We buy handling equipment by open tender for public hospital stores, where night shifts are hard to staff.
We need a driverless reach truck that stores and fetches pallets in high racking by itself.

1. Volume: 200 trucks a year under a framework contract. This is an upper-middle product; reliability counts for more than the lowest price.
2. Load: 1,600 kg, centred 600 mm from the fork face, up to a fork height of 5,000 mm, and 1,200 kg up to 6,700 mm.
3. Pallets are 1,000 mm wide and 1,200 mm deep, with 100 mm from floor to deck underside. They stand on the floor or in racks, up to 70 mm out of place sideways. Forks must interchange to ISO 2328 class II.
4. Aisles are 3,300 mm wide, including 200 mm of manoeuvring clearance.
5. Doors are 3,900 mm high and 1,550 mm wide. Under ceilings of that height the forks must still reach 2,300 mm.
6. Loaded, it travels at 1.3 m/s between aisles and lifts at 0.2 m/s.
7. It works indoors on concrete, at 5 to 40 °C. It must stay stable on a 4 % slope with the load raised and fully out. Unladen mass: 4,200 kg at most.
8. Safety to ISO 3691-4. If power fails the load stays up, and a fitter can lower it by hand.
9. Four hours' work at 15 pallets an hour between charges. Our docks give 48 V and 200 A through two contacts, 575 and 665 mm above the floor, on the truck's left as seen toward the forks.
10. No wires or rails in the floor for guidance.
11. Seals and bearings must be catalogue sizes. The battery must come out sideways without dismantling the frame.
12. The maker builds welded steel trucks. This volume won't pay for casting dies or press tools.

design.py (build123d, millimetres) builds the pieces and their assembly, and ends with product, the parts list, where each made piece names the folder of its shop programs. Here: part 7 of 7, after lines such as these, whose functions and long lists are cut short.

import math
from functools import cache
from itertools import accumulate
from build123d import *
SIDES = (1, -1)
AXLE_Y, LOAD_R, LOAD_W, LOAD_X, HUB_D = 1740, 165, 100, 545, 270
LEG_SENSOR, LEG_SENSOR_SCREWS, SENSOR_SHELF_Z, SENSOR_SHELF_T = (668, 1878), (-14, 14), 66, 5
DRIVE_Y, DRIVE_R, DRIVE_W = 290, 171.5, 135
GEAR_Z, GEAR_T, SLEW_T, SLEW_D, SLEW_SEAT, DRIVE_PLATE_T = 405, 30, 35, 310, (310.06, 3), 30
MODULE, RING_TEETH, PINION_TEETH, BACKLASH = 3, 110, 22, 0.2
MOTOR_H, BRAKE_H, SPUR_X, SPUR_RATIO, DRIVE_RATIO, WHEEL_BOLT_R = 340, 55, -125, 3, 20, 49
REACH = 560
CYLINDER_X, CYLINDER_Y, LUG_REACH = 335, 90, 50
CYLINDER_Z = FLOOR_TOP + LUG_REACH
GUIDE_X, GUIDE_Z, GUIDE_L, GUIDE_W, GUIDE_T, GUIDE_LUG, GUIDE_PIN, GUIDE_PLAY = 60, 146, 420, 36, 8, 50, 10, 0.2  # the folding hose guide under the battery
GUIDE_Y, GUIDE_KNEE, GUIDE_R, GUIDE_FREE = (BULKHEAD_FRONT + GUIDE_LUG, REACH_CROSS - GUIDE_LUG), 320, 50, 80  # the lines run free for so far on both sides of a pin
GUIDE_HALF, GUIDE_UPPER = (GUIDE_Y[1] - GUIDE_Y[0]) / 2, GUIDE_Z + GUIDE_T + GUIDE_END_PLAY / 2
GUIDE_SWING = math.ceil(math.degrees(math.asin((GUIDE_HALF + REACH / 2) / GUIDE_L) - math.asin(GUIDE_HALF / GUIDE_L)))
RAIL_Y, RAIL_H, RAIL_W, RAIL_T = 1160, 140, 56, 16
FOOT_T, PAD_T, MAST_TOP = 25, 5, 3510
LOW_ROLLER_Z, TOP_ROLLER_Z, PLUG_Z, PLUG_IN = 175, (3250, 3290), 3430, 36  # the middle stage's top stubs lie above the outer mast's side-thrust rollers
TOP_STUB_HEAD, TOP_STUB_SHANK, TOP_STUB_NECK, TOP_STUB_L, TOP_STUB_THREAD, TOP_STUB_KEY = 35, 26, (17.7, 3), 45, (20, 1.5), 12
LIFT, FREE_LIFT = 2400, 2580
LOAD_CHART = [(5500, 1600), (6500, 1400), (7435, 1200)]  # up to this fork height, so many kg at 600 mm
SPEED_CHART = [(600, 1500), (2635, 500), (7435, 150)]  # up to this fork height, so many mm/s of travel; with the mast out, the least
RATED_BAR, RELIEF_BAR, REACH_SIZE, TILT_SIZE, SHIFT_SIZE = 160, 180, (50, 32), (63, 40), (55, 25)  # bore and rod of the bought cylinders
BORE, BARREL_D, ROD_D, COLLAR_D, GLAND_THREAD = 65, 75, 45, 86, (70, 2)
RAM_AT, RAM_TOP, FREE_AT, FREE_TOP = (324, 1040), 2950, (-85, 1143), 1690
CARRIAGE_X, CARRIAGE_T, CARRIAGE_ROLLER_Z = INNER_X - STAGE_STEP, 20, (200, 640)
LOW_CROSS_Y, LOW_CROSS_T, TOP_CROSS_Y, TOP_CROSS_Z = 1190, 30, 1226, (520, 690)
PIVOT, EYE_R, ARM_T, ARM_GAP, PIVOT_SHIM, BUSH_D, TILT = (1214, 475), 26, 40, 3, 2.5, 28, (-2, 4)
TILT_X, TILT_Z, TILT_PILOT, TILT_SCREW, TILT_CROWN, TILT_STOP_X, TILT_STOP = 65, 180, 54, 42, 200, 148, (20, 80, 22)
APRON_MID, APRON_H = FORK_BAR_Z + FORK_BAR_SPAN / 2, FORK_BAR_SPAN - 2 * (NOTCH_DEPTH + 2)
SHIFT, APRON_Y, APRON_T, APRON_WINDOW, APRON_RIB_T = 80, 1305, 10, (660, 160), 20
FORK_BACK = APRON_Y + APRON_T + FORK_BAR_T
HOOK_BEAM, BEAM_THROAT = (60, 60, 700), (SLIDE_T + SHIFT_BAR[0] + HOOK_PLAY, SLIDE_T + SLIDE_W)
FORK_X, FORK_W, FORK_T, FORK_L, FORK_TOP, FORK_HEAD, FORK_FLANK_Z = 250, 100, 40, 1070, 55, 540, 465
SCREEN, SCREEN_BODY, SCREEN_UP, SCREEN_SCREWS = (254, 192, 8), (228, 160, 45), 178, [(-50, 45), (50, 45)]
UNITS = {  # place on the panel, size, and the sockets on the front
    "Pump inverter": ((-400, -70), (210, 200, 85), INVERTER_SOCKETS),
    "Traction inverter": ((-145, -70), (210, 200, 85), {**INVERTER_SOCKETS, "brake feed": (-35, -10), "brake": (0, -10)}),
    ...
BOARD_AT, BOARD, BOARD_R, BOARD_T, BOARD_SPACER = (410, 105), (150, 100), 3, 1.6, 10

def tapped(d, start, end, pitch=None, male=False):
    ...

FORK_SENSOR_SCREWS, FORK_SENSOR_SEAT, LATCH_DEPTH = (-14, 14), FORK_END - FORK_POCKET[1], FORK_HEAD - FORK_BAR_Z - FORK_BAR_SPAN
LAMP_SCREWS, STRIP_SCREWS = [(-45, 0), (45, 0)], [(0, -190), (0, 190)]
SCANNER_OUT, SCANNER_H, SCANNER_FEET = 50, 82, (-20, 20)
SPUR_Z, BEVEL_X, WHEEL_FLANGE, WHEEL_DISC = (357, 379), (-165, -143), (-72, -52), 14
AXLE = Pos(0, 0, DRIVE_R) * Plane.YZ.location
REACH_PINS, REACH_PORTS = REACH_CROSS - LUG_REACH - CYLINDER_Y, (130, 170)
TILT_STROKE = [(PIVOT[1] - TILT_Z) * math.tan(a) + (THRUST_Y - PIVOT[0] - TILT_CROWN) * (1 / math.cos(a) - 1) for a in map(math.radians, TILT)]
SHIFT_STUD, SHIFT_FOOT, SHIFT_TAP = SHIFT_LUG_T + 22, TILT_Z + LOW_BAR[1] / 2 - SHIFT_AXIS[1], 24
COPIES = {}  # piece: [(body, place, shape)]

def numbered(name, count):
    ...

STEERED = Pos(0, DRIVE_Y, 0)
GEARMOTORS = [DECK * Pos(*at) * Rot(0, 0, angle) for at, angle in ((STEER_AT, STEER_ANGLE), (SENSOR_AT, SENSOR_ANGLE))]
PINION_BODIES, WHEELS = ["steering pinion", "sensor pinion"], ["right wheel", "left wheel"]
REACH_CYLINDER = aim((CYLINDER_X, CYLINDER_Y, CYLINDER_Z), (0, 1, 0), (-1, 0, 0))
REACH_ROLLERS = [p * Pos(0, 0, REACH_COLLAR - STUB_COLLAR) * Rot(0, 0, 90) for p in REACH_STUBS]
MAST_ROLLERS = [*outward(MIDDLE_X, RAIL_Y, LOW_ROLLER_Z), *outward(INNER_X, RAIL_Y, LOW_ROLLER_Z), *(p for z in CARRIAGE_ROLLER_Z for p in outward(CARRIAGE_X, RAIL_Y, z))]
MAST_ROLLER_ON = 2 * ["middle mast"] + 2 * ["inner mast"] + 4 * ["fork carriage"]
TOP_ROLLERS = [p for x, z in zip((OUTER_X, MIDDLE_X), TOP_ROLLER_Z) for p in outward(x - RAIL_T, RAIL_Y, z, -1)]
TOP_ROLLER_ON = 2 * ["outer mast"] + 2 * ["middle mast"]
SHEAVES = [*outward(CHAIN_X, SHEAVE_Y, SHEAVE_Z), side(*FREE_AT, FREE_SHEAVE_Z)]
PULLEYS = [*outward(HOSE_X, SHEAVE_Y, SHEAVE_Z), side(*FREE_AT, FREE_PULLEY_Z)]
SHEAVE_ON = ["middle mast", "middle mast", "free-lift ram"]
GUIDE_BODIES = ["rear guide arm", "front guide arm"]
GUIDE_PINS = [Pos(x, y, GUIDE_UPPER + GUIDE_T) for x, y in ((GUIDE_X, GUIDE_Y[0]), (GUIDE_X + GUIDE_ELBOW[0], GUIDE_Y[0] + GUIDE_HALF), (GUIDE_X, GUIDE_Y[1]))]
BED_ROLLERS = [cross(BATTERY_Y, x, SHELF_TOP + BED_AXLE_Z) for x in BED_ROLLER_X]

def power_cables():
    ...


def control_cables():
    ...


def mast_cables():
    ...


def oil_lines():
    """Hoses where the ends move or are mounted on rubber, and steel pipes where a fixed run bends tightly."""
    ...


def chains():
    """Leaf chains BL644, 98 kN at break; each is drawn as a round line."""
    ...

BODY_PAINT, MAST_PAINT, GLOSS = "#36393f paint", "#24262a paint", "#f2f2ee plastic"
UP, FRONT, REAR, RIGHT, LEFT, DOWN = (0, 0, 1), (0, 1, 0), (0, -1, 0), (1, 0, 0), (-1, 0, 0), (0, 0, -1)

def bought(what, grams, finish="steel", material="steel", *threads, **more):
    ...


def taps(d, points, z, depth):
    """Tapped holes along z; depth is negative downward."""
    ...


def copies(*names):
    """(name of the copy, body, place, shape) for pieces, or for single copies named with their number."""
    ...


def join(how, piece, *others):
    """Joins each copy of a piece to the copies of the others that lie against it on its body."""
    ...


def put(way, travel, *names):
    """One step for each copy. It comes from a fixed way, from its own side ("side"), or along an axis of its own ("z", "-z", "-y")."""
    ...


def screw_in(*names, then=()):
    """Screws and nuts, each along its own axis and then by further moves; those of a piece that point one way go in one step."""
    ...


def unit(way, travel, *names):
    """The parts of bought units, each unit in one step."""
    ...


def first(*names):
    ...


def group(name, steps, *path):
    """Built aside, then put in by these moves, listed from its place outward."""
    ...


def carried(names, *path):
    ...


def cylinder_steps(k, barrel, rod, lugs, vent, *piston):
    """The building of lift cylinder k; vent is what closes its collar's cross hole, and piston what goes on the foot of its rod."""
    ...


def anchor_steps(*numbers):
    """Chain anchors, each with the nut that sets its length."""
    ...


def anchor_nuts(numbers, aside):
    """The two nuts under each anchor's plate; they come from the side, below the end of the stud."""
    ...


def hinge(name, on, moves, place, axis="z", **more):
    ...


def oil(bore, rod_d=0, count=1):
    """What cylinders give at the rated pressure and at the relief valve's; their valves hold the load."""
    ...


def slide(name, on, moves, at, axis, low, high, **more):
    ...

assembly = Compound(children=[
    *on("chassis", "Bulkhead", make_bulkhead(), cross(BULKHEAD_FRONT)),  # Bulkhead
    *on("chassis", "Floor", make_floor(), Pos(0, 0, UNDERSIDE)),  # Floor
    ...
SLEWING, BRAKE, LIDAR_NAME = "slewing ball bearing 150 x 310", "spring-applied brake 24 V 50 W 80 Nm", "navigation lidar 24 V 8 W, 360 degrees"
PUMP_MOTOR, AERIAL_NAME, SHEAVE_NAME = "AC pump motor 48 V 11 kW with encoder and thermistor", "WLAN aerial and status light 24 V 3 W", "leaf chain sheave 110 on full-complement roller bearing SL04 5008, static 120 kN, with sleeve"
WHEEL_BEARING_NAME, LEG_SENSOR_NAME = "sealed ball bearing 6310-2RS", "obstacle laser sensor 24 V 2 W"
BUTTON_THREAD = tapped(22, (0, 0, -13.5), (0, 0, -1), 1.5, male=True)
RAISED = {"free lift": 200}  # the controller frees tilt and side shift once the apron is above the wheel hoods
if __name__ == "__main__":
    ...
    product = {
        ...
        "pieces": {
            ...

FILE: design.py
            "Lock plunger": bought("indexing plunger M16, pin 12", 120, "zinc steel", "steel", tapped(16, (0, 0, 0), (0, 0, 4 - LATCH_DEPTH), male=True)),
            "Wire encoder": bought("draw-wire encoder 3 m with extension wire, 24 V 1 W, CANopen Safety", 600, "aluminium", "aluminium"),
            "Battery": bought("lithium iron phosphate battery 48 V 460 Ah in a steel tray, with protection, thermistors, 500 A fuse and key-switched contactor", 550000, MAST_PAINT),

            **{name: bought(what, grams, finish, "aluminium") for name, what, grams, finish in (
                ("Pump inverter", "motor inverter 48 V 450 A, CANopen, two-channel safe torque off", 4100, "aluminium"),
                ("Traction inverter", "motor inverter 48 V 350 A, CANopen, two-channel safe torque off, brake driver 24 V 3 A", 4100, "aluminium"),
                ("Steering controller", "steering inverter 48 V 50 A, CANopen, two-channel safe torque off", 1100, "aluminium"),
                ("Main contactor", "DC contactor 48 V 500 A with mirror contact, coil 24 V", 750, "black plastic"),
                ("Precharge unit", "precharge relay 80 V 10 A, coil 24 V, with a resistor of 10 ohm 50 W", 150, "aluminium"),
                ("Charge contactor", "two-pole DC contactor 48 V 250 A, coil 24 V", 800, "black plastic"), ("Main fuse", "fuse 450 A 80 V in its holder", 320, "black plastic"),
                ("Branch fuses", "fuses 250 A, 15 A and 10 A, 80 V, in a triple holder", 290, "black plastic"),
                ("Inverter fuses", "fuses 300 A, 250 A and 50 A, 80 V, in a holder with plus and minus bars", 900, "black plastic"),
                ("Safety relay", "two-channel safety relay 24 V 2 W with force-guided contacts, 2 x 8 A", 350, "#e0b818 plastic"), ("Horn", "warning sounder 24 V 5 W", 110, "black plastic"),
                ("Converter", "DC converter 48 V to 24 V 400 W with output fuses", 1000, "aluminium"), ("Computer", "fanless vehicle computer 24 V 35 W", 1800, "#2c2f34 paint"),
                ("Radio switch", "Ethernet switch with WLAN client 24 V 8 W", 450, "#2858a8 paint"), ("Safety controller", "safety controller 24 V 10 W with 2 A outputs", 900, "#e0b818 plastic"))},
            "Board spacer": bought("hexagon spacer M3 x 10", 2, "brass", "brass", tapped(3, (0, 0, 0), (0, 0, -6), male=True), *taps(3, [(0, 0)], BOARD_SPACER, -7)),
            "Stop button": bought("emergency stop button 22 mm", 35, "#c0281e plastic", "PA6", tapped(22, (0, 0, -15), (0, 0, -2), 1.5, male=True)), "Stop collar": bought("emergency stop collar 60 mm", 5, "#e8b818 plastic", "PA6"),
            "Key switch": bought("key switch 22 mm", 45, "chrome", "zinc", BUTTON_THREAD), "Push button": bought("push button 22 mm", 20, "#1c1e23 plastic", "PA6", BUTTON_THREAD),
            "Contact block": bought("contact block with its fixing nut M22, 24 V 2 A", 40, "black plastic", "PA6", tapped(22, (0, 0, 0), (0, 0, -14), 1.5)),
            "Corner lamp": bought("LED signal lamp 24 V 3 W with threaded inserts", 55, "#aeb2b6 plastic", "PC", *taps(4, LAMP_SCREWS, 0, 5.5)),
            "Light strip": bought("LED status strip 24 V 6 W with threaded inserts", 140, "#aeb2b6 plastic", "PC", *taps(4, STRIP_SCREWS, 0, 5.5)),
            "Scanner": bought("safety laser scanner 24 V 4 W", 250, "#121316 plastic", "PC", *taps(4, [(x, 0) for x in SCANNER_FEET], 0, 9)),
            "Leg sensor": bought(LEG_SENSOR_NAME, 90, "#1880b8 plastic", "PC", *taps(4, [(0, y) for y in LEG_SENSOR_SCREWS], 0, 9)), "Leg sensor head": bought(LEG_SENSOR_NAME, 60, "#121316 plastic", "PC"),
            "Fork sensor": bought("photoelectric fork tip sensor 24 V 1 W", 25, "#121316 plastic", "PC"),
            "Spot lamp": bought("LED warning spot 24 V 10 W", 380, "#121316 paint", "aluminium"), "Mast junction": bought("sealed junction box with bus node 24 V 2 W", 180, "#121316 plastic", "PA6"),
            "Aerial foot": bought(AERIAL_NAME, 220, "#121316 plastic", "PA6", tapped(16, (0, 0, 0), (0, 0, -22), male=True)), "Aerial": bought(AERIAL_NAME, 90, "white plastic", "PC"),
            "Lidar": bought(LIDAR_NAME, 650, "#121316 paint", "aluminium"), "Lidar window": bought(LIDAR_NAME, 100, "#4a0c10 plastic", "PC"), "Lidar cap": bought(LIDAR_NAME, 50, "#121316 plastic", "PC"),
            "Screen": bought("touch screen 10 inch 24 V 12 W", 1400, "#0e0f12 plastic", "ABS", *taps(5, SCREEN_SCREWS, -SCREEN_BODY[2], 10))},
        "bodies": {body: [c[0] for c in copies(*COPIES) if c[1] == body] for body in dict.fromkeys(c[1] for c in copies(*COPIES))},
        "joins": [  # screws in tapped holes, glands and wear plugs are set with locking compound
            *(j for pieces in (
                ("Floor", "Bulkhead", "Skirt", "Drive wall", "Leg side", "Pump cradle", "Tank cleat", "Cylinder lug"), ("Bulkhead", "Drive wall", "Leg channel", "Leg side", "Battery shelf", "Side frame", "Frame brace", "Neck plate"),
                ("Leg side", "Skirt", "Leg top", "Leg end", "Battery shelf", "Side frame"), ("Leg channel", "Leg top", "Leg end", "Stub axle", "Battery shelf"), ("Front frame", "Battery shelf", "Frame brace", "Cover tab-2", "Cover tab-3"),
                ("Leg bottom", "Bulkhead", "Leg channel", "Leg side", "Leg end"), ("Cover tab-1", "Skirt"), ("Hood cheek", "Hood", "Left hood", "Sensor shelf", "Lead conduit"), ("Hood segment", "Hood", "Left hood"), ("Neck", "Neck flange", "Pod deck"), ("Pod deck", "Lidar bridge", "Screen bracket", "Pod nut-1", "Pod nut-2"), ("Lidar bridge", "Pod nut-3", "Pod nut-4"),
                ("Mast support", "Reach floor", "Reach rear tie", "Reach cross plate", "Support rib", "Reach stub"), ("Support wedge", "Support rib"), ("Reach cross plate", "Reach floor", "Cylinder lug"),
                ("Outer rail", "Mast foot", "Ram guard", "Trunnion pad", "Tie cheek", "Aerial cheek", "Top cheek", "Guard bar"), ("Tie web", "Tie cheek", "Aerial cheek", "Sensor beam", "Tie beam"), ("Mast foot", "Stage stop"),
                ("Ram guard", "Mast foot", "Tie cheek-1", "Aerial cheek"), ("Ram bracket", "Tie cheek"), ("Guard bar", "Guard tab"),
                ("Sensor beam", "Tie cheek", "Aerial cheek"), ("Tie beam", "Tie cheek"), ("Top beam", "Top cheek"),
                ("Middle rail", "Middle foot tie", "Middle head", "Middle head gusset", "Rail tongue", "Roller stub"), ("Middle head", "Sheave lug", "Middle head rib", "Middle head gusset"), ("Middle head rib", "Middle head gusset"),
                ("Inner rail", "Inner foot tie", "Foot tie web", "Inner mid tie", "Inner top tie", "Rail tongue", "Roller stub"), ("Inner foot tie", "Foot tie web", "Foot tie gusset"), ("Foot tie web", "Foot tie gusset"),
                ("Ram barrel", "Cylinder base", "Cylinder collar"), ("Cylinder collar", "Ram lug"), ("Free lift barrel", "Cylinder base", "Cylinder collar"), ("Head plate", "Head block", "Head roof"),
                ("Roller plate", "Lower cross plate", "Upper cross plate", "Anchor shelf", "Roller stub"), ("Lower cross plate", "Anchor shelf"),
                ("Upper cross plate", "Pivot lug", "Carriage clamp"), ("Tilt arm", "Shift bar", "Lower shift bar"),
                ("Battery shelf", "Battery rail", "Battery stop"), ("Duct end", "Fan duct", "Front frame"), ("Rod guard", "Tie cheek", "Guard bar"), ("Guide arm", "Rear guide clamp", "Front guide clamp"),
                ("Bulkhead", "Chassis clamp", "Guide lug"), ("Reach cross plate", "Reach clamp", "Guide lug"), ("Tie web-2", "Right mast clamp", "Left mast clamp"), ("Tie web-1", "Junction clamp"),
                ("Inner rail", "Right stage clamp", "Left stage clamp"), ("Inner mid tie", "Free lift clamp", "Free lift lug"), ("Fork bar", "Apron stile", "Shift lug"), ("Lower fork bar", "Apron stile", "Shift lug"),
                ("Apron frame", "Fork bar", "Lower fork bar", "Hook beam", "Apron rib", "Apron stile", "Shift lug"), ("Hook beam", "Apron rib"),
                ("Backrest hoop", "Backrest rail", "Backrest slat"), ("Backrest rail", "Backrest slat")) for j in join("weld", *pieces)),
            *(j for pieces in (("Wheel hub", "Wheel bearing outer"), ("Stub axle", "Wheel bearing inner"), ("Reach stub", "Reach roller hub"), ("Roller stub", "Mast roller hub"),
                               ("Tilt arm", "Pivot bush"), ("Gland", "Wiper", "Rod seal"), ("Rod tip", "Ram rod", "Free lift rod"), ("Battery", "Battery plug"), ("Bulkhead", "Edge guard"), ("Lead conduit", "Cable bush"), ("Cable bush-3", "Scanner guard"), ("Cable bush-4", "Skirt"),
                ("Cable bush-5", "Leg channel"), ("Cable bush-6", "Battery shelf"),
                               ("Tank grommet", "Oil tank", "Return filter", "Filler cap", "Suction strainer")) for j in join("press", *pieces)),
            *([pin_, lug_, "press"] for pin_, lug_ in (
                ("Pivot pin-1", "Cylinder lug-2"), ("Pivot pin-2", "Cylinder lug-3"), ("Pivot pin-3", "Head plate-1"), ("Pivot pin-4", "Head plate-1"),
                ("Tilt pin-1", "Roller plate-1"), ("Tilt pin-2", "Roller plate-2"), ("Sheave pin-1", "Sheave lug-1"), ("Sheave pin-2", "Sheave lug-4"))),
            *join("glue", "Wheel hub", "Load tyre"), *join("snap", "Pin clip", "Pivot pin", "Tilt pin", "Sheave pin"), *join("snap", "Guide clip", "Guide pin"),
            *join("snap", "Brake clip", "Drive rotor"), *join("rests", "Bed axle", "Battery rail")],
        "joints": [
            hinge("steering", "chassis", "swivel", STEERED * Pos(0, 0, GEAR_Z + GEAR_T + SLEW_T / 2), range=[-100, 100]),
            hinge("drive", "swivel", "drive wheel", STEERED * AXLE), hinge("countershaft", "swivel", "countershaft", STEERED * Pos(SPUR_X, 0, SPUR_Z[0])),
            hinge("drive rotor", "swivel", "drive rotor", STEERED * Pos(0, 0, GEAR_Z)),
            *(hinge(body, "chassis", body, place) for body, place in zip(PINION_BODIES, GEARMOTORS)),
            *(hinge(body, "chassis", body, Pos(s * (LOAD_X + LOAD_W / 2), AXLE_Y, LOAD_R), RIGHT) for body, s in zip(WHEELS, SIDES)),
            slide("reach", "chassis", "outer mast", (0, RAIL_Y, LOAD_R), FRONT, 0, REACH),
            hinge("reach cylinder", "chassis", "reach cylinder", REACH_CYLINDER, RIGHT, range=[-0.5, 0.5]),
            slide("reach rod", "reach cylinder", "reach rod", REACH_CYLINDER.position, FRONT, 0, REACH),
            hinge(GUIDE_BODIES[0], "chassis", GUIDE_BODIES[0], GUIDE_PINS[0] * Pos(0, 0, -GUIDE_T), range=[-GUIDE_SWING, 0]),
            hinge(GUIDE_BODIES[1], *GUIDE_BODIES, GUIDE_PINS[1] * Pos(0, 0, -GUIDE_T), range=[0, 2 * GUIDE_SWING]),
            slide("lift", "outer mast", "middle mast", (0, RAIL_Y, TOP_ROLLER_Z[0]), UP, 0, LIFT),
            slide("inner stage", "middle mast", "inner mast", (0, RAIL_Y, TOP_ROLLER_Z[1]), UP, 0, LIFT),
            slide("free lift", "inner mast", "free-lift ram", (*FREE_AT, FREE_TOP), UP, 0, FREE_LIFT / 2),
            slide("carriage", "inner mast", "fork carriage", (0, RAIL_Y, CARRIAGE_ROLLER_Z[1]), UP, 0, FREE_LIFT),
            hinge("tilt", "fork carriage", "tilt frame", Pos(0, *PIVOT), RIGHT, range=list(TILT)),
            slide("tilt rod", "fork carriage", "tilt rod", (TILT_X, LOW_CROSS_Y, TILT_Z), FRONT, *TILT_STROKE, after=RAISED),
            slide("side shift", "tilt frame", "apron", (0, APRON_Y, APRON_MID), RIGHT, -SHIFT, SHIFT, after=RAISED),
            *(hinge(body, on_body, body, place * Pos(0, 0, depth)) for name, bodies, places, depth in (
                ("reach roller", 4 * ["outer mast"], REACH_ROLLERS, 24), ("mast roller", MAST_ROLLER_ON, MAST_ROLLERS, 24), ("top roller", TOP_ROLLER_ON, TOP_ROLLERS, 24),
                ("sheave", SHEAVE_ON, SHEAVES, 0), ("pulley", SHEAVE_ON, PULLEYS, 0), ("bed roller", len(BED_ROLLERS) * ["chassis"], BED_ROLLERS, 0))
              for body, on_body, place in zip(numbered(name, len(places)), bodies, places))],
        "followers": [{"joint": "tilt", "between": ["Thrust pad-1", "Tilt rod-1"], "toward": -1}],
        "loops": [{"between": ["outer mast", GUIDE_BODIES[1]], "at": [GUIDE_X, GUIDE_Y[1], GUIDE_UPPER], "axis": list(UP)},
                  {"between": ["outer mast", "reach rod"], "at": [CYLINDER_X, CYLINDER_Y + REACH_PINS, CYLINDER_Z], "axis": list(RIGHT)}],
        "couples": [
            {"follows": "countershaft", "drive": "drive", "ratio": DRIVE_RATIO / SPUR_RATIO, "between": ["Countershaft-1", "Wheel shaft-1"], "unit": True},
            {"follows": "drive rotor", "drive": "countershaft", "ratio": -SPUR_RATIO, "between": ["Input pinion-1", "Countershaft-1"], "unit": True},
            *({"follows": body, "drive": "steering", "ratio": -RING_TEETH / PINION_TEETH, "between": [f"Pinion-{k + 1}", "Ring gear-1"]} for k, body in enumerate(PINION_BODIES)),
            {"follows": "inner stage", "drive": "lift", "ratio": 1, "cable": True},
            {"follows": "carriage", "drive": "free lift", "ratio": 2, "cable": True}],
        "stops": [{"joint": joint, "at": at, "between": list(pair_)} for joint, at, *pair_ in (
            ("reach", 0, "Mast support-1", "Reach buffer-1"), ("reach", REACH, "Reach rod-1", "Reach barrel-1"),
            ("lift", 0, "Middle rail-1", "Stage stop-1"), ("lift", LIFT, "Ram guide-1", "Gland-1"),
            ("free lift", 0, "Roller plate-1", "Stage stop-1"), ("free lift", FREE_LIFT / 2, "Piston-1", "Gland-3"),
            ("side shift", -SHIFT, "Shift rod-1", "Shift barrel-1"), ("side shift", SHIFT, "Shift rod-1", "Shift barrel-1"))],
        "drives": [
            {"joint": "drive", "by": ["Drive motor-1", "Drive rotor-1"], "rated": 670, "peak": 1500, "speed": round(math.degrees(SPEED_CHART[0][1] / DRIVE_R), -1), "brake": True, "with": "steering"},
            {"joint": "steering", "by": ["Steering motor-1", "Steering shaft-1"], "rated": 640, "peak": 1000, "speed": 45},
            {"joint": "reach", "by": ["Reach barrel-1", "Reach rod-1"], "speed": 150, **oil(*REACH_SIZE)},
            {"joint": "lift", "by": ["Ram barrel-1", "Ram rod-1"], "speed": 110, **oil(ROD_D, count=2)},
            {"joint": "free lift", "by": ["Free lift barrel-1", "Free lift rod-1"], "speed": 110, **oil(BORE)},
            {"joint": "tilt rod", "by": ["Tilt barrel-1", "Tilt rod-1"], "speed": 10, **oil(TILT_SIZE[0])},
            {"joint": "side shift", "by": ["Shift barrel-1", "Shift rod-1"], "speed": 50, **oil(*SHIFT_SIZE)}],
        "tools": [{"on": "Fork-1", "at": [0, FORK_BACK + FORK_T + 600, FORK_TOP], "payload_kg": LOAD_CHART[0][1]}],  # the rated load; LOAD_CHART gives what is left at height
        "carries": [{"on": ["Fork-1", "Fork-2"], "newtons": 15700}],
        "rolls": {"along": list(FRONT), "wheels": [["drive", "Drive tyre-1"], ["right wheel", "Load tyre-1"], ["left wheel", "Load tyre-2"]], "driven_by": "drive"},
        "spec": {"grams": 3500000, "volts": 48, "size": [None, None, MAST_TOP],
                 "loads": [{"in": barrel_, "bar": RELIEF_BAR} for barrel_ in ("Ram barrel-1", "Free lift barrel-1")]},
        # Supply rails. The key switch closes the battery's own contactor, so with the key off all is dead; the battery plug parts both poles.
        # 48 V 430 A (800 A peak): battery plug, 450 A main fuse, 500 A main contactor and the bars of the inverter fuses, on 120 mm2. From there each inverter has its own pair:
        #     pump (270 A, 450 A peak) 300 A on 70 mm2, traction (160 A, 350 A peak) 250 A on 50 mm2, steering 50 A on 6 mm2. Pump and traction inverters have three phases
        #     of the same section and a lead to their motor's encoder and thermistor; one cable reaches the steering motor and its encoder.
        # 48 V 5 A: a 10 A branch fuse and the precharge unit bridge the main contactor. Its 10 ohm fill the inverters' links, about 30 mF, in 1.5 s; only then does the contactor close.
        # 48 V 200 A: charging plates on their posts, two-pole charge contactor (open on the road, so both plates are dead), 250 A branch fuse, on 50 mm2.
        # 24 V 16 A: the converter, behind a 15 A branch fuse, supplies computer, safety controller, safety relay, valve driver board and fans; they draw 15 A at most.
        # Safety controller: reads the three stop buttons, push buttons, bumper, scanner, leg sensors, shaft encoder, steering sensor, lift pressure, reach encoder, the main contactor's mirror contact and,
        #     by the mast's bus cable, both lift encoders and the tilt, shift, pallet and fork tip sensors. It weighs the load by the pressure, and keeps to LOAD_CHART, SPEED_CHART and FORKS_FIRST_SPEED.
        #     Its outputs (0.9 A at most) work the horn, both contactors, the precharge relay, the holding valve, two torque-off channels to each inverter, and the safety relay,
        #     whose 8 A contacts feed the brake driver (2.1 A) and the coils' rail (3.8 A). A stop cuts every drive in two ways, and a welded contactor bars the next start.
        # Traction inverter: its brake driver lies in series with the safety relay, and lifts the brake only for travel; so the truck stands braked while the mast works.
        # Valve driver board: the six coils of the valve bank (1.25 A each), the three lamps, and by the second mast cable the selector valve and the spot lamp.
        # Computer: CAN with 24 V to the inverters, the board and the battery; Ethernet with 24 V to the screen and, through the switch, to the lidar and the safety controller.
        #     A coaxial cable runs from the switch's radio to the aerial, whose status light hangs on the mast junction.
        # Air: in through the open floor round the drive wheel, past motors and inverters, over the bulkhead, and by the fans out of the front panel's vents.
        # Oil: tank, strainer, pump (22 l/min), valve bank, return filter. With no coil on, the spools centre: the pump's oil runs through the open centre to the tank, and all work ports are shut.
        #     The sections are lift and lower, reach out and in, and the two auxiliary hoses; each meters its flow and passes the rest to the tank.
        #     The raised load rests on the poppet of the holding valve, in series with the lift spool; it passes oil upward freely, and is opened only to lower.
        #     With dead electrics the lowering valve lets the load down by hand, from the right side with the panel off.
        #     On the carriage the selector valve chooses tilt or side shift. The DN10 feed of the free lift loses 12 bar cold, against the 30 bar by which the rams follow it.
        "cables": [*power_cables(), *control_cables(), *mast_cables(), *oil_lines(), *chains()],
        "order": [  # frames are welded and painted whole before anything is screwed or pressed on; the steps leave the painting out
            *first("Floor"), *put(FRONT, 40, "Bulkhead"), *put(UP, 40, "Drive wall", "Cylinder lug-1", "Cylinder lug-2", "Pump cradle", "Tank cleat"), *put(REAR, 300, "Skirt"),
            *put(FRONT, 40, "Leg channel"), *put("z", 30, "Stub axle"), *put(UP, 30, "Leg top"), *put(DOWN, 30, "Leg bottom"), *put("side", 30, "Leg side"), *put(FRONT, 30, "Leg end"), *put(UP, 40, "Battery shelf", "Battery rail", "Battery stop"),
            *put("side", 30, "Side frame"), *put(UP, 60, "Frame brace"), *put(FRONT, 30, "Front frame"), *put(UP, 30, "Cover tab", "Neck plate"),
            *put(FRONT, 25, "Chassis clamp", "Guide lug-1"), *group("duct", [*first("Fan duct"), *put("side", 20, "Duct end")], (0, 60, 0)),
            *({"put": [name], "in_place": "opened"} for name, *_ in copies("Edge guard")), *put(REAR, 50, "Fan"), *screw_in("Fan screw"), *unit(UP, 60, "Bed axle", "Bed roller"),
            *put(DOWN, 15, "Anti-tip block"), *put("z", 10, "Cable bush-5", "Cable bush-6"), *screw_in("Anti-tip bolt", "Reach buffer"),
            *(step for k, s in ((1, 1), (2, -1)) for step in group(WHEELS[k - 1], [
                *first(f"Wheel hub-{k}"), *put("z", 110, f"Load tyre-{k}"), *unit("-z", 35, f"Wheel bearing outer-{k}", f"Wheel bearing inner-{k}"), *put("z", 75, f"Bearing spacer-{k}"),
                *unit("z", 35, f"Wheel bearing outer-{k + 2}", f"Wheel bearing inner-{k + 2}")], (s * 110, 0, 0))),
            *put("z", 20, "Axle washer"), *screw_in("Axle bolt"),
            *(step for k, s, band in ((1, 1, "Hood"), (2, -1, "Left hood")) for step in group(f"hood {k}", [
                *first(band), *put("side", 20, f"Hood cheek-{k}"), *put((-s, 0, 0), 20, f"Hood segment-{k}", f"Sensor shelf-{k}"), *put(FRONT, 340, f"Lead conduit-{k}"),
                *put("z", 60, f"Cable bush-{k}", f"Cable bush-{k + 6}"), *unit(FRONT, 60, f"Leg sensor-{k}", f"Leg sensor head-{k}"),
                *screw_in(f"Leg sensor screw-{2 * k - 1}", f"Leg sensor screw-{2 * k}")], (s * 20, 0, 0), (0, 0, 300))),
            *screw_in("Hood screw"),
            *group("drive unit", [
                *first("Gear case", "Input pinion", "Countershaft", "Wheel shaft"), *carried(["Drive rim-1", "Drive tyre-1"], (200, 0, 0)), *screw_in("Wheel bolt"), *put(UP, 45, "Ring gear"),
                *unit(UP, 30, "Slewing inner", "Slewing outer"), *screw_in("Ring gear screw"),
                *group("steering deck", [
                    *first("Drive plate"), *unit(UP, 110, "Steering motor", "Steering shaft"), *unit(UP, 110, "Steering sensor", "Sensor shaft"), *screw_in("Gearmotor screw"),
                    *put(DOWN, 33, "Pinion"), *put(DOWN, 10, "Pinion washer"), *screw_in("Pinion bolt")], (0, 0, 90)), *screw_in("Slewing screw")], (0, 0, 360), (0, -600, 0)),
            *screw_in("Drive plate screw"), *carried(["Reach barrel-1", "Reach rod-1"], (0, 850, 0)), *put("-z", 95, "Pivot pin-1"), *carried(["Pin clip-1"], (-7.2, 0, 0), (0, -60, 0), (0, 0, 300)),
            *screw_in("Rubber mount"), *group("pump", [*first("Pump motor", "Pump motor shield"), *put(DOWN, 40, "Gear pump"), *screw_in("Gear pump screw")], (0, 0, 400)), *screw_in("Pump motor screw"),
            *put(RIGHT, 30, "Valve bank"), *screw_in("Valve bank screw", "Pressure sensor", "Holding valve", "Lowering valve"),
            *group("tank", [*first("Oil tank"), *put(UP, 15, "Tank grommet"), *put(UP, 490, "Return filter", "Filler cap", "Suction strainer")], (0, 0, 1150)), *put(UP, 1150, "Tank strap"), *screw_in("Strap screw"),
            *group("controls", [*first("Control panel"), *put(REAR, 20, *UNITS), *screw_in("Unit screw", "Board spacer"), *put(REAR, 20, "Valve driver board"), *screw_in("Board screw")], (0, -20, 0), (0, 0, 10), (0, -500, 0)),
            *screw_in("Control panel screw"),
            *carried(["Drive motor-1", "Drive motor shield-1", "Drive rotor-1"], (0, 0, 300), (0, -400, 0)), *screw_in("Drive motor screw", then=[(0, 0, 400), (0, -400, 0)]),
            *unit(UP, 85, "Drive brake", "Brake disc"), *put(UP, 50, "Brake clip"), *screw_in("Brake screw", then=[(0, 0, 30), (0, -400, 0)]), *put(UP, 30, "Shaft encoder"), *screw_in("Shaft encoder screw"),
            *put(FRONT, 30, "Wire encoder-1"), *screw_in("Foot screw-1", "Foot screw-2"), *carried(["Battery block-2"], (0, 0, 60), (-120, 0, 0)),
            *put(RIGHT, 1250, "Battery"), *put(RIGHT, 110, "Battery block-1"), *carried(["Battery plug-1"], (0, 0, 300)),
            *screw_in("Battery screw-1", "Battery screw-2", then=[(120, 0, 0)]), *screw_in("Battery screw-3", "Battery screw-4", then=[(-120, 0, 0)]), *put(FRONT, 20, "Front panel"),
            *group("reach carriage", [
                *first("Reach floor"), *put(UP, 20, "Reach cross plate", "Mast support"), *put(DOWN, 20, "Reach rear tie"), *put("side", 40, "Support rib", "Support wedge"), *put(REAR, 20, "Cylinder lug-3", "Cylinder lug-4", "Reach clamp", "Guide lug-2"),
                *put("z", 20, "Reach stub"), *unit("z", 35, "Reach roller hub", "Reach roller"),
                *group(GUIDE_BODIES[1], [*first("Guide arm-2"), *put(UP, 20, "Front guide clamp")], (0, 0, 120)), *put(UP, 30, "Guide pin-3"), *put(RIGHT, 30, "Guide clip-3"),
                *group(GUIDE_BODIES[0], [*first("Guide arm-1"), *put(UP, 20, "Rear guide clamp")], (0, -160, 0)), *put(UP, 30, "Guide pin-2"), *put(RIGHT, 30, "Guide clip-2")], (0, 1350, 0)),
            *carried(["Guide pin-1"], (0, 0, 30), (0, GUIDE_HALF, 0), (140, 0, 0), (0, 235, 0)), *carried(["Guide clip-1"], (140, 0, 0), (0, 340, 0)),
            *put("-z", 95, "Pivot pin-2"), *carried(["Pin clip-2"], (8, 0, 0), (0, -70, 0), (0, 0, 50), (-300, 0, 0), (0, 0, 20)), *put(FRONT, 80, "Reach stop"), *screw_in("Reach stop screw"),
            *put(REAR, 1650, "Bumper"), *screw_in("Bumper screw"),
            *group("mast", [
                *first("Mast foot"), *put(UP, 20, "Outer rail", "Stage stop"), *put(REAR, 20, "Ram guard"), *put("side", 20, "Trunnion pad", "Tie cheek", "Aerial cheek", "Top cheek", "Guard bar"),
                *put(REAR, 250, "Tie web", "Sensor beam", "Tie beam", "Top beam"), *put(FRONT, 40, "Right mast clamp", "Left mast clamp", "Junction clamp"), *put("side", 40, "Ram bracket", "Rod guard"), *put(REAR, 20, "Guard tab"),
                *(step for k, s in ((1, 1), (2, -1)) for step in group(f"ram {k}", cylinder_steps(
                    k, f"Ram barrel-{k}", f"Ram rod-{k}", [f"Ram lug-{k}"], [*put("z", 10, f"Bleed seal-{k}"), *screw_in(f"Bleed screw-{k}")], *put(DOWN, 20, f"Ram guide-{k}")), (-s * 20, 0, 0), (0, 0, 3450))),
                *screw_in("Base bolt"), *put(REAR, 70, "Ram shim"), *put("z", 10, "Lug washer", "Bonded seal-1", "Bonded seal-2"), *screw_in("Lug screw", "Burst valve-1", "Burst valve-2"),
                *anchor_steps(1, 2), *anchor_nuts([1, 2], (0, -200, 0)),
                *put(UP, 20, "Wire encoder-2", "Lift manifold"), *screw_in("Foot screw-3", "Foot screw-4", "Foot screw-7", "Foot screw-8"),
                *group("middle stage", [
                    *first("Middle rail-1"), *put(REAR, 20, "Middle foot tie", "Middle head"), *put(FRONT, 20, "Middle rail-2"), *put(UP, 20, "Middle head gusset", "Middle head rib"), *put(DOWN, 20, "Sheave lug"),
                    *put("side", 20, "Rail tongue-1", "Rail tongue-2"),
                    *(step for k in (1, 2) for step in (
                        *put("z", 20, f"Roller stub-{k}"), *unit("z", 35, f"Mast roller hub-{k}", f"Mast roller-{k}"), *unit("z", 50, f"Top roller hub-{k + 2}", f"Top roller-{k + 2}"),
                        *put("-z", TOP_STUB_L + 2, f"Top roller stub-{k + 2}"), *unit(DOWN, 130, f"Sheave hub-{k}", f"Chain sheave-{k}"), *put(DOWN, 140, f"Hose pulley-{k}"),
                        *put("-z", 160, f"Sheave pin-{k}"), *put("z", 10, f"Pin clip-{k + 6}"))),
                    *group("inner stage", [
                        *first("Inner rail-1"), *put(LEFT, 20, "Inner foot tie"), *put(DOWN, 20, "Foot tie web", "Foot tie gusset"), *put(REAR, 20, "Inner mid tie", "Inner top tie"), *put(FRONT, 20, "Inner rail-2"),
                        *put("side", 20, "Rail tongue-3", "Rail tongue-4"), *put(UP, 20, "Free lift lug"),
                        *put("z", 20, "Roller stub-3", "Roller stub-4"), *(step for k in (3, 4) for step in unit("z", 35, f"Mast roller hub-{k}", f"Mast roller-{k}")),
                        *put(REAR, 20, "Right stage clamp", "Left stage clamp", "Free lift clamp"), *put(UP, 20, "Wire encoder-3"), *screw_in("Foot screw-5", "Foot screw-6"),
                        *group("carriage", [
                            *first("Roller plate-1"), *put(LEFT, 20, "Lower cross plate", "Upper cross plate", "Anchor shelf", "Roller plate-2"), *put(FRONT, 80, "Pivot lug", "Carriage clamp"),
                            *(step for k in (5, 6, 7, 8) for step in (*put("z", 20, f"Roller stub-{k}"), *unit("z", 35, f"Mast roller hub-{k}", f"Mast roller-{k}"))),
                            *carried(["Tilt barrel-1", "Tilt rod-1"], (0, -90, 0)), *screw_in("Tilt cylinder screw"), *put(REAR, 50, "Selector valve"), *screw_in("Selector screw"),
                            *anchor_steps(6), *anchor_nuts([6], (0, 100, 0)),
                            *group("tilt frame", [
                                *first("Shift bar"), *put(REAR, 20, "Tilt arm"), *put(DOWN, 20, "Lower shift bar"), *put("z", 45, "Pivot bush"), *put(UP, 60, "Slide pad"), *screw_in("Slide pad screw"),
                                *put(REAR, 20, "Thrust pad"), *screw_in("Thrust pad screw", "Grease nipple-1", "Grease nipple-2"), *carried(["Shift barrel-1", "Shift rod-1"], (0, 60, 0)),
                                *screw_in("Shift cylinder screw"), *put(DOWN, 20, "Pallet sensor"), *screw_in("Pallet sensor screw")], (0, 140, 0)),
                            *put(REAR, 130, "Pivot shim"), *put("-z", 105, "Tilt pin"), *put("z", 10, "Pin clip-5", "Pin clip-6"), *screw_in("Tilt stop screw")], (0, 0, 3480)), *screw_in("Carriage stop screw"),
                        *group("free-lift cylinder", [
                            *cylinder_steps(3, "Free lift barrel-1", "Free lift rod-1", [], screw_in("Breather"), *put(DOWN, 20, "Piston"), {"put": ["Piston seal-1"], "in_place": "opened"}, *put(DOWN, 10, "Bonded seal-4")),
                            *group("sheave head", [*first("Head block"), *put(LEFT, 20, "Head plate-1"), *put(RIGHT, 20, "Head plate-2"), *put(UP, 20, "Head roof")], (0, 0, 20)), *screw_in("Rod screw-3"),
                            *unit(FRONT, 130, "Sheave hub-3", "Chain sheave-3"), *carried(["Hose pulley-3"], (0, 0, -10), (0, 180, 0)), *put("-z", 95, "Pivot pin-3", "Pivot pin-4"), *put("z", 10, "Pin clip-3", "Pin clip-4")],
                            (0, 0, 520), (0, 250, 0)),
                        *put(FRONT, 100, "Barrel strap"), *put("z", 10, "Bonded seal-3"), *screw_in("Free base bolt", "Free lug screw", "Burst valve-3"),
                        *anchor_steps(3, 4, 5), *anchor_nuts([3, 4, 5], (0, -100, 0))], (0, 0, -3450)),
                    *screw_in("Wear plug-3", "Wear plug-4")], (0, 0, 3450)),
                *screw_in("Rod screw-1", "Rod screw-2"), *(step for k in (1, 2) for step in unit(UP, 310, f"Top roller hub-{k}", f"Top roller-{k}")),
                *put("-z", TOP_STUB_L + 2, "Top roller stub-1", "Top roller stub-2"), *screw_in("Wear plug-1", "Wear plug-2"),
                *group("apron", [*first("Apron frame"), *put(FRONT, 20, "Fork bar", "Lower fork bar", "Apron stile"), *put(FRONT, 60, "Shift lug"), *put(REAR, 20, "Hook beam", "Apron rib"),
                                 *screw_in("Grease nipple-3", "Grease nipple-4")], (SHIFT_STUD + 8, 0, 0), (0, 0, BEAM_THROAT[1] + 2), (0, 120, 0)),
                *put(DOWN, 60, "Shift hook"), *screw_in("Hook screw"), *screw_in("Shift rod nut", then=[(0.5, 0, 0), (0, 80, 0)]),
                *put("side", 210, "Fork"), *screw_in("Lock plunger"), *screw_in("Fork flank screw"), *put(FRONT, 30, "Fork sensor"), *screw_in("Fork sensor screw"), *put(UP, 20, "Fork nose"), *screw_in("Fork nose screw"),
                *group("backrest", [*first("Backrest hoop"), *put(FRONT, 60, "Backrest rail", "Backrest slat")], (0, 0, 280)), *screw_in("Backrest bolt"),
                *put("side", 60, "Sheave guard", "Left sheave guard"), *screw_in("Guard screw"),
                *group("aerial", [*first("Aerial bracket"), *unit(UP, 30, "Aerial foot", "Aerial"), *screw_in("Aerial nut")], (0, 0, 30), (-100, 0, 0)), *screw_in("Aerial screw"),
                *put("z", 30, "Spot lamp", "Mast junction"), *screw_in("Tie unit screw")], (0, 0, 1000)),
            *screw_in("Mast foot bolt", then=[(0, 0, 1400), (0, -300, 0)]), *put(UP, 160, "Trunnion shim"), *put("z", 20, "Trunnion cap"), *screw_in("Trunnion bolt"),
            *put(REAR, 30, "Guard shim", "Scanner guard"), *screw_in("Scanner guard screw"), *put("z", 20, "Cable bush-3", "Cable bush-4"), *put(REAR, 80, "Scanner"), *screw_in("Scanner screw"),
            *group("cowl", [*first("Cowl"), *put("z", 20, "Corner lamp", "Light strip"), *screw_in("Lamp screw"), *put("z", 10, "Stop collar-1"), *put("z", 20, "Stop button-1"), *put("-z", 20, "Contact block-1")], (0, -520, 0)),
            *put("z", 10, *(f"Cover sleeve-{k}" for k in range(1, 6))), *screw_in("Cowl screw"), *put("z", 10, "Panel buffer"),
            *group("right side", [*first("Side panel"), *put(RIGHT, 20, "Stop collar-3", "Stop button-3"), *put(LEFT, 20, "Contact block-6")], (70, 0, 0)),

            *group("control side", [
                *first("Control side panel"), *put(LEFT, 20, "Stop collar-2", "Stop button-2", "Key switch", "Push button", "Pendant hanger", "Charge insulator", "Insulator sleeve", "Charging plate"),
                *put(RIGHT, 20, *(f"Contact block-{k}" for k in (2, 3, 4, 5))), *screw_in("Hanger screw", "Hanger nut", "Insulator screw", "Insulator nut"),
                *put(RIGHT, 20, "Post washer", "Charging post"), *screw_in("Charging screw"), *put(RIGHT, 20, "Cable lug", "Terminal washer"), *screw_in("Terminal bolt")], (-80, 0, 0)),
            *screw_in("Panel screw", "Front screw"), *carried(["Top cover-1"], (0, 0, 120)), *put("z", 10, "Cover sleeve-6", "Cover sleeve-7"), *screw_in("Top cover screw"),
            *group("neck", [*first("Neck flange"), *put(UP, 20, "Neck", "Pod deck", "Lidar bridge", "Screen bracket"), *put("z", 8, "Pod nut")], (0, 0, 200)), *screw_in("Neck screw"),
            *unit(UP, 20, "Lidar", "Lidar window", "Lidar cap"), *screw_in("Lidar screw"), *put("z", 30, "Screen"), *screw_in("Screen screw"),
            *group("pod half", [*first("Pod shell"), *put(REAR, 20, "Seam plate"), *screw_in("Pod screw-3")], (260, 0, 0)),
            *put(LEFT, 240, "Left pod shell"), *screw_in("Pod screw-1", "Pod screw-2", "Pod screw-4")],
        "show": [
            {"move": {"steering": 70}, "seconds": 0.6}, {"move": {"steering": 0}, "seconds": 0.5}, {"move": {"drive": -240, "free lift": 250}, "seconds": 1.2, "light": True},
            {"move": {"free lift": FREE_LIFT / 2}, "seconds": 1.2}, {"move": {"lift": 1300, "side shift": 70}, "seconds": 1.2}, {"move": {"reach": REACH}, "seconds": 0.8},
            {"move": {"lift": 1400, "tilt rod": TILT_STROKE[1]}, "seconds": 0.5}, {"move": {"reach": 0, "side shift": 0}, "seconds": 0.8}, {"move": {"lift": 0}, "seconds": 0.9},
            {"move": {"free lift": 200, "drive": 0}, "seconds": 1.2}]}
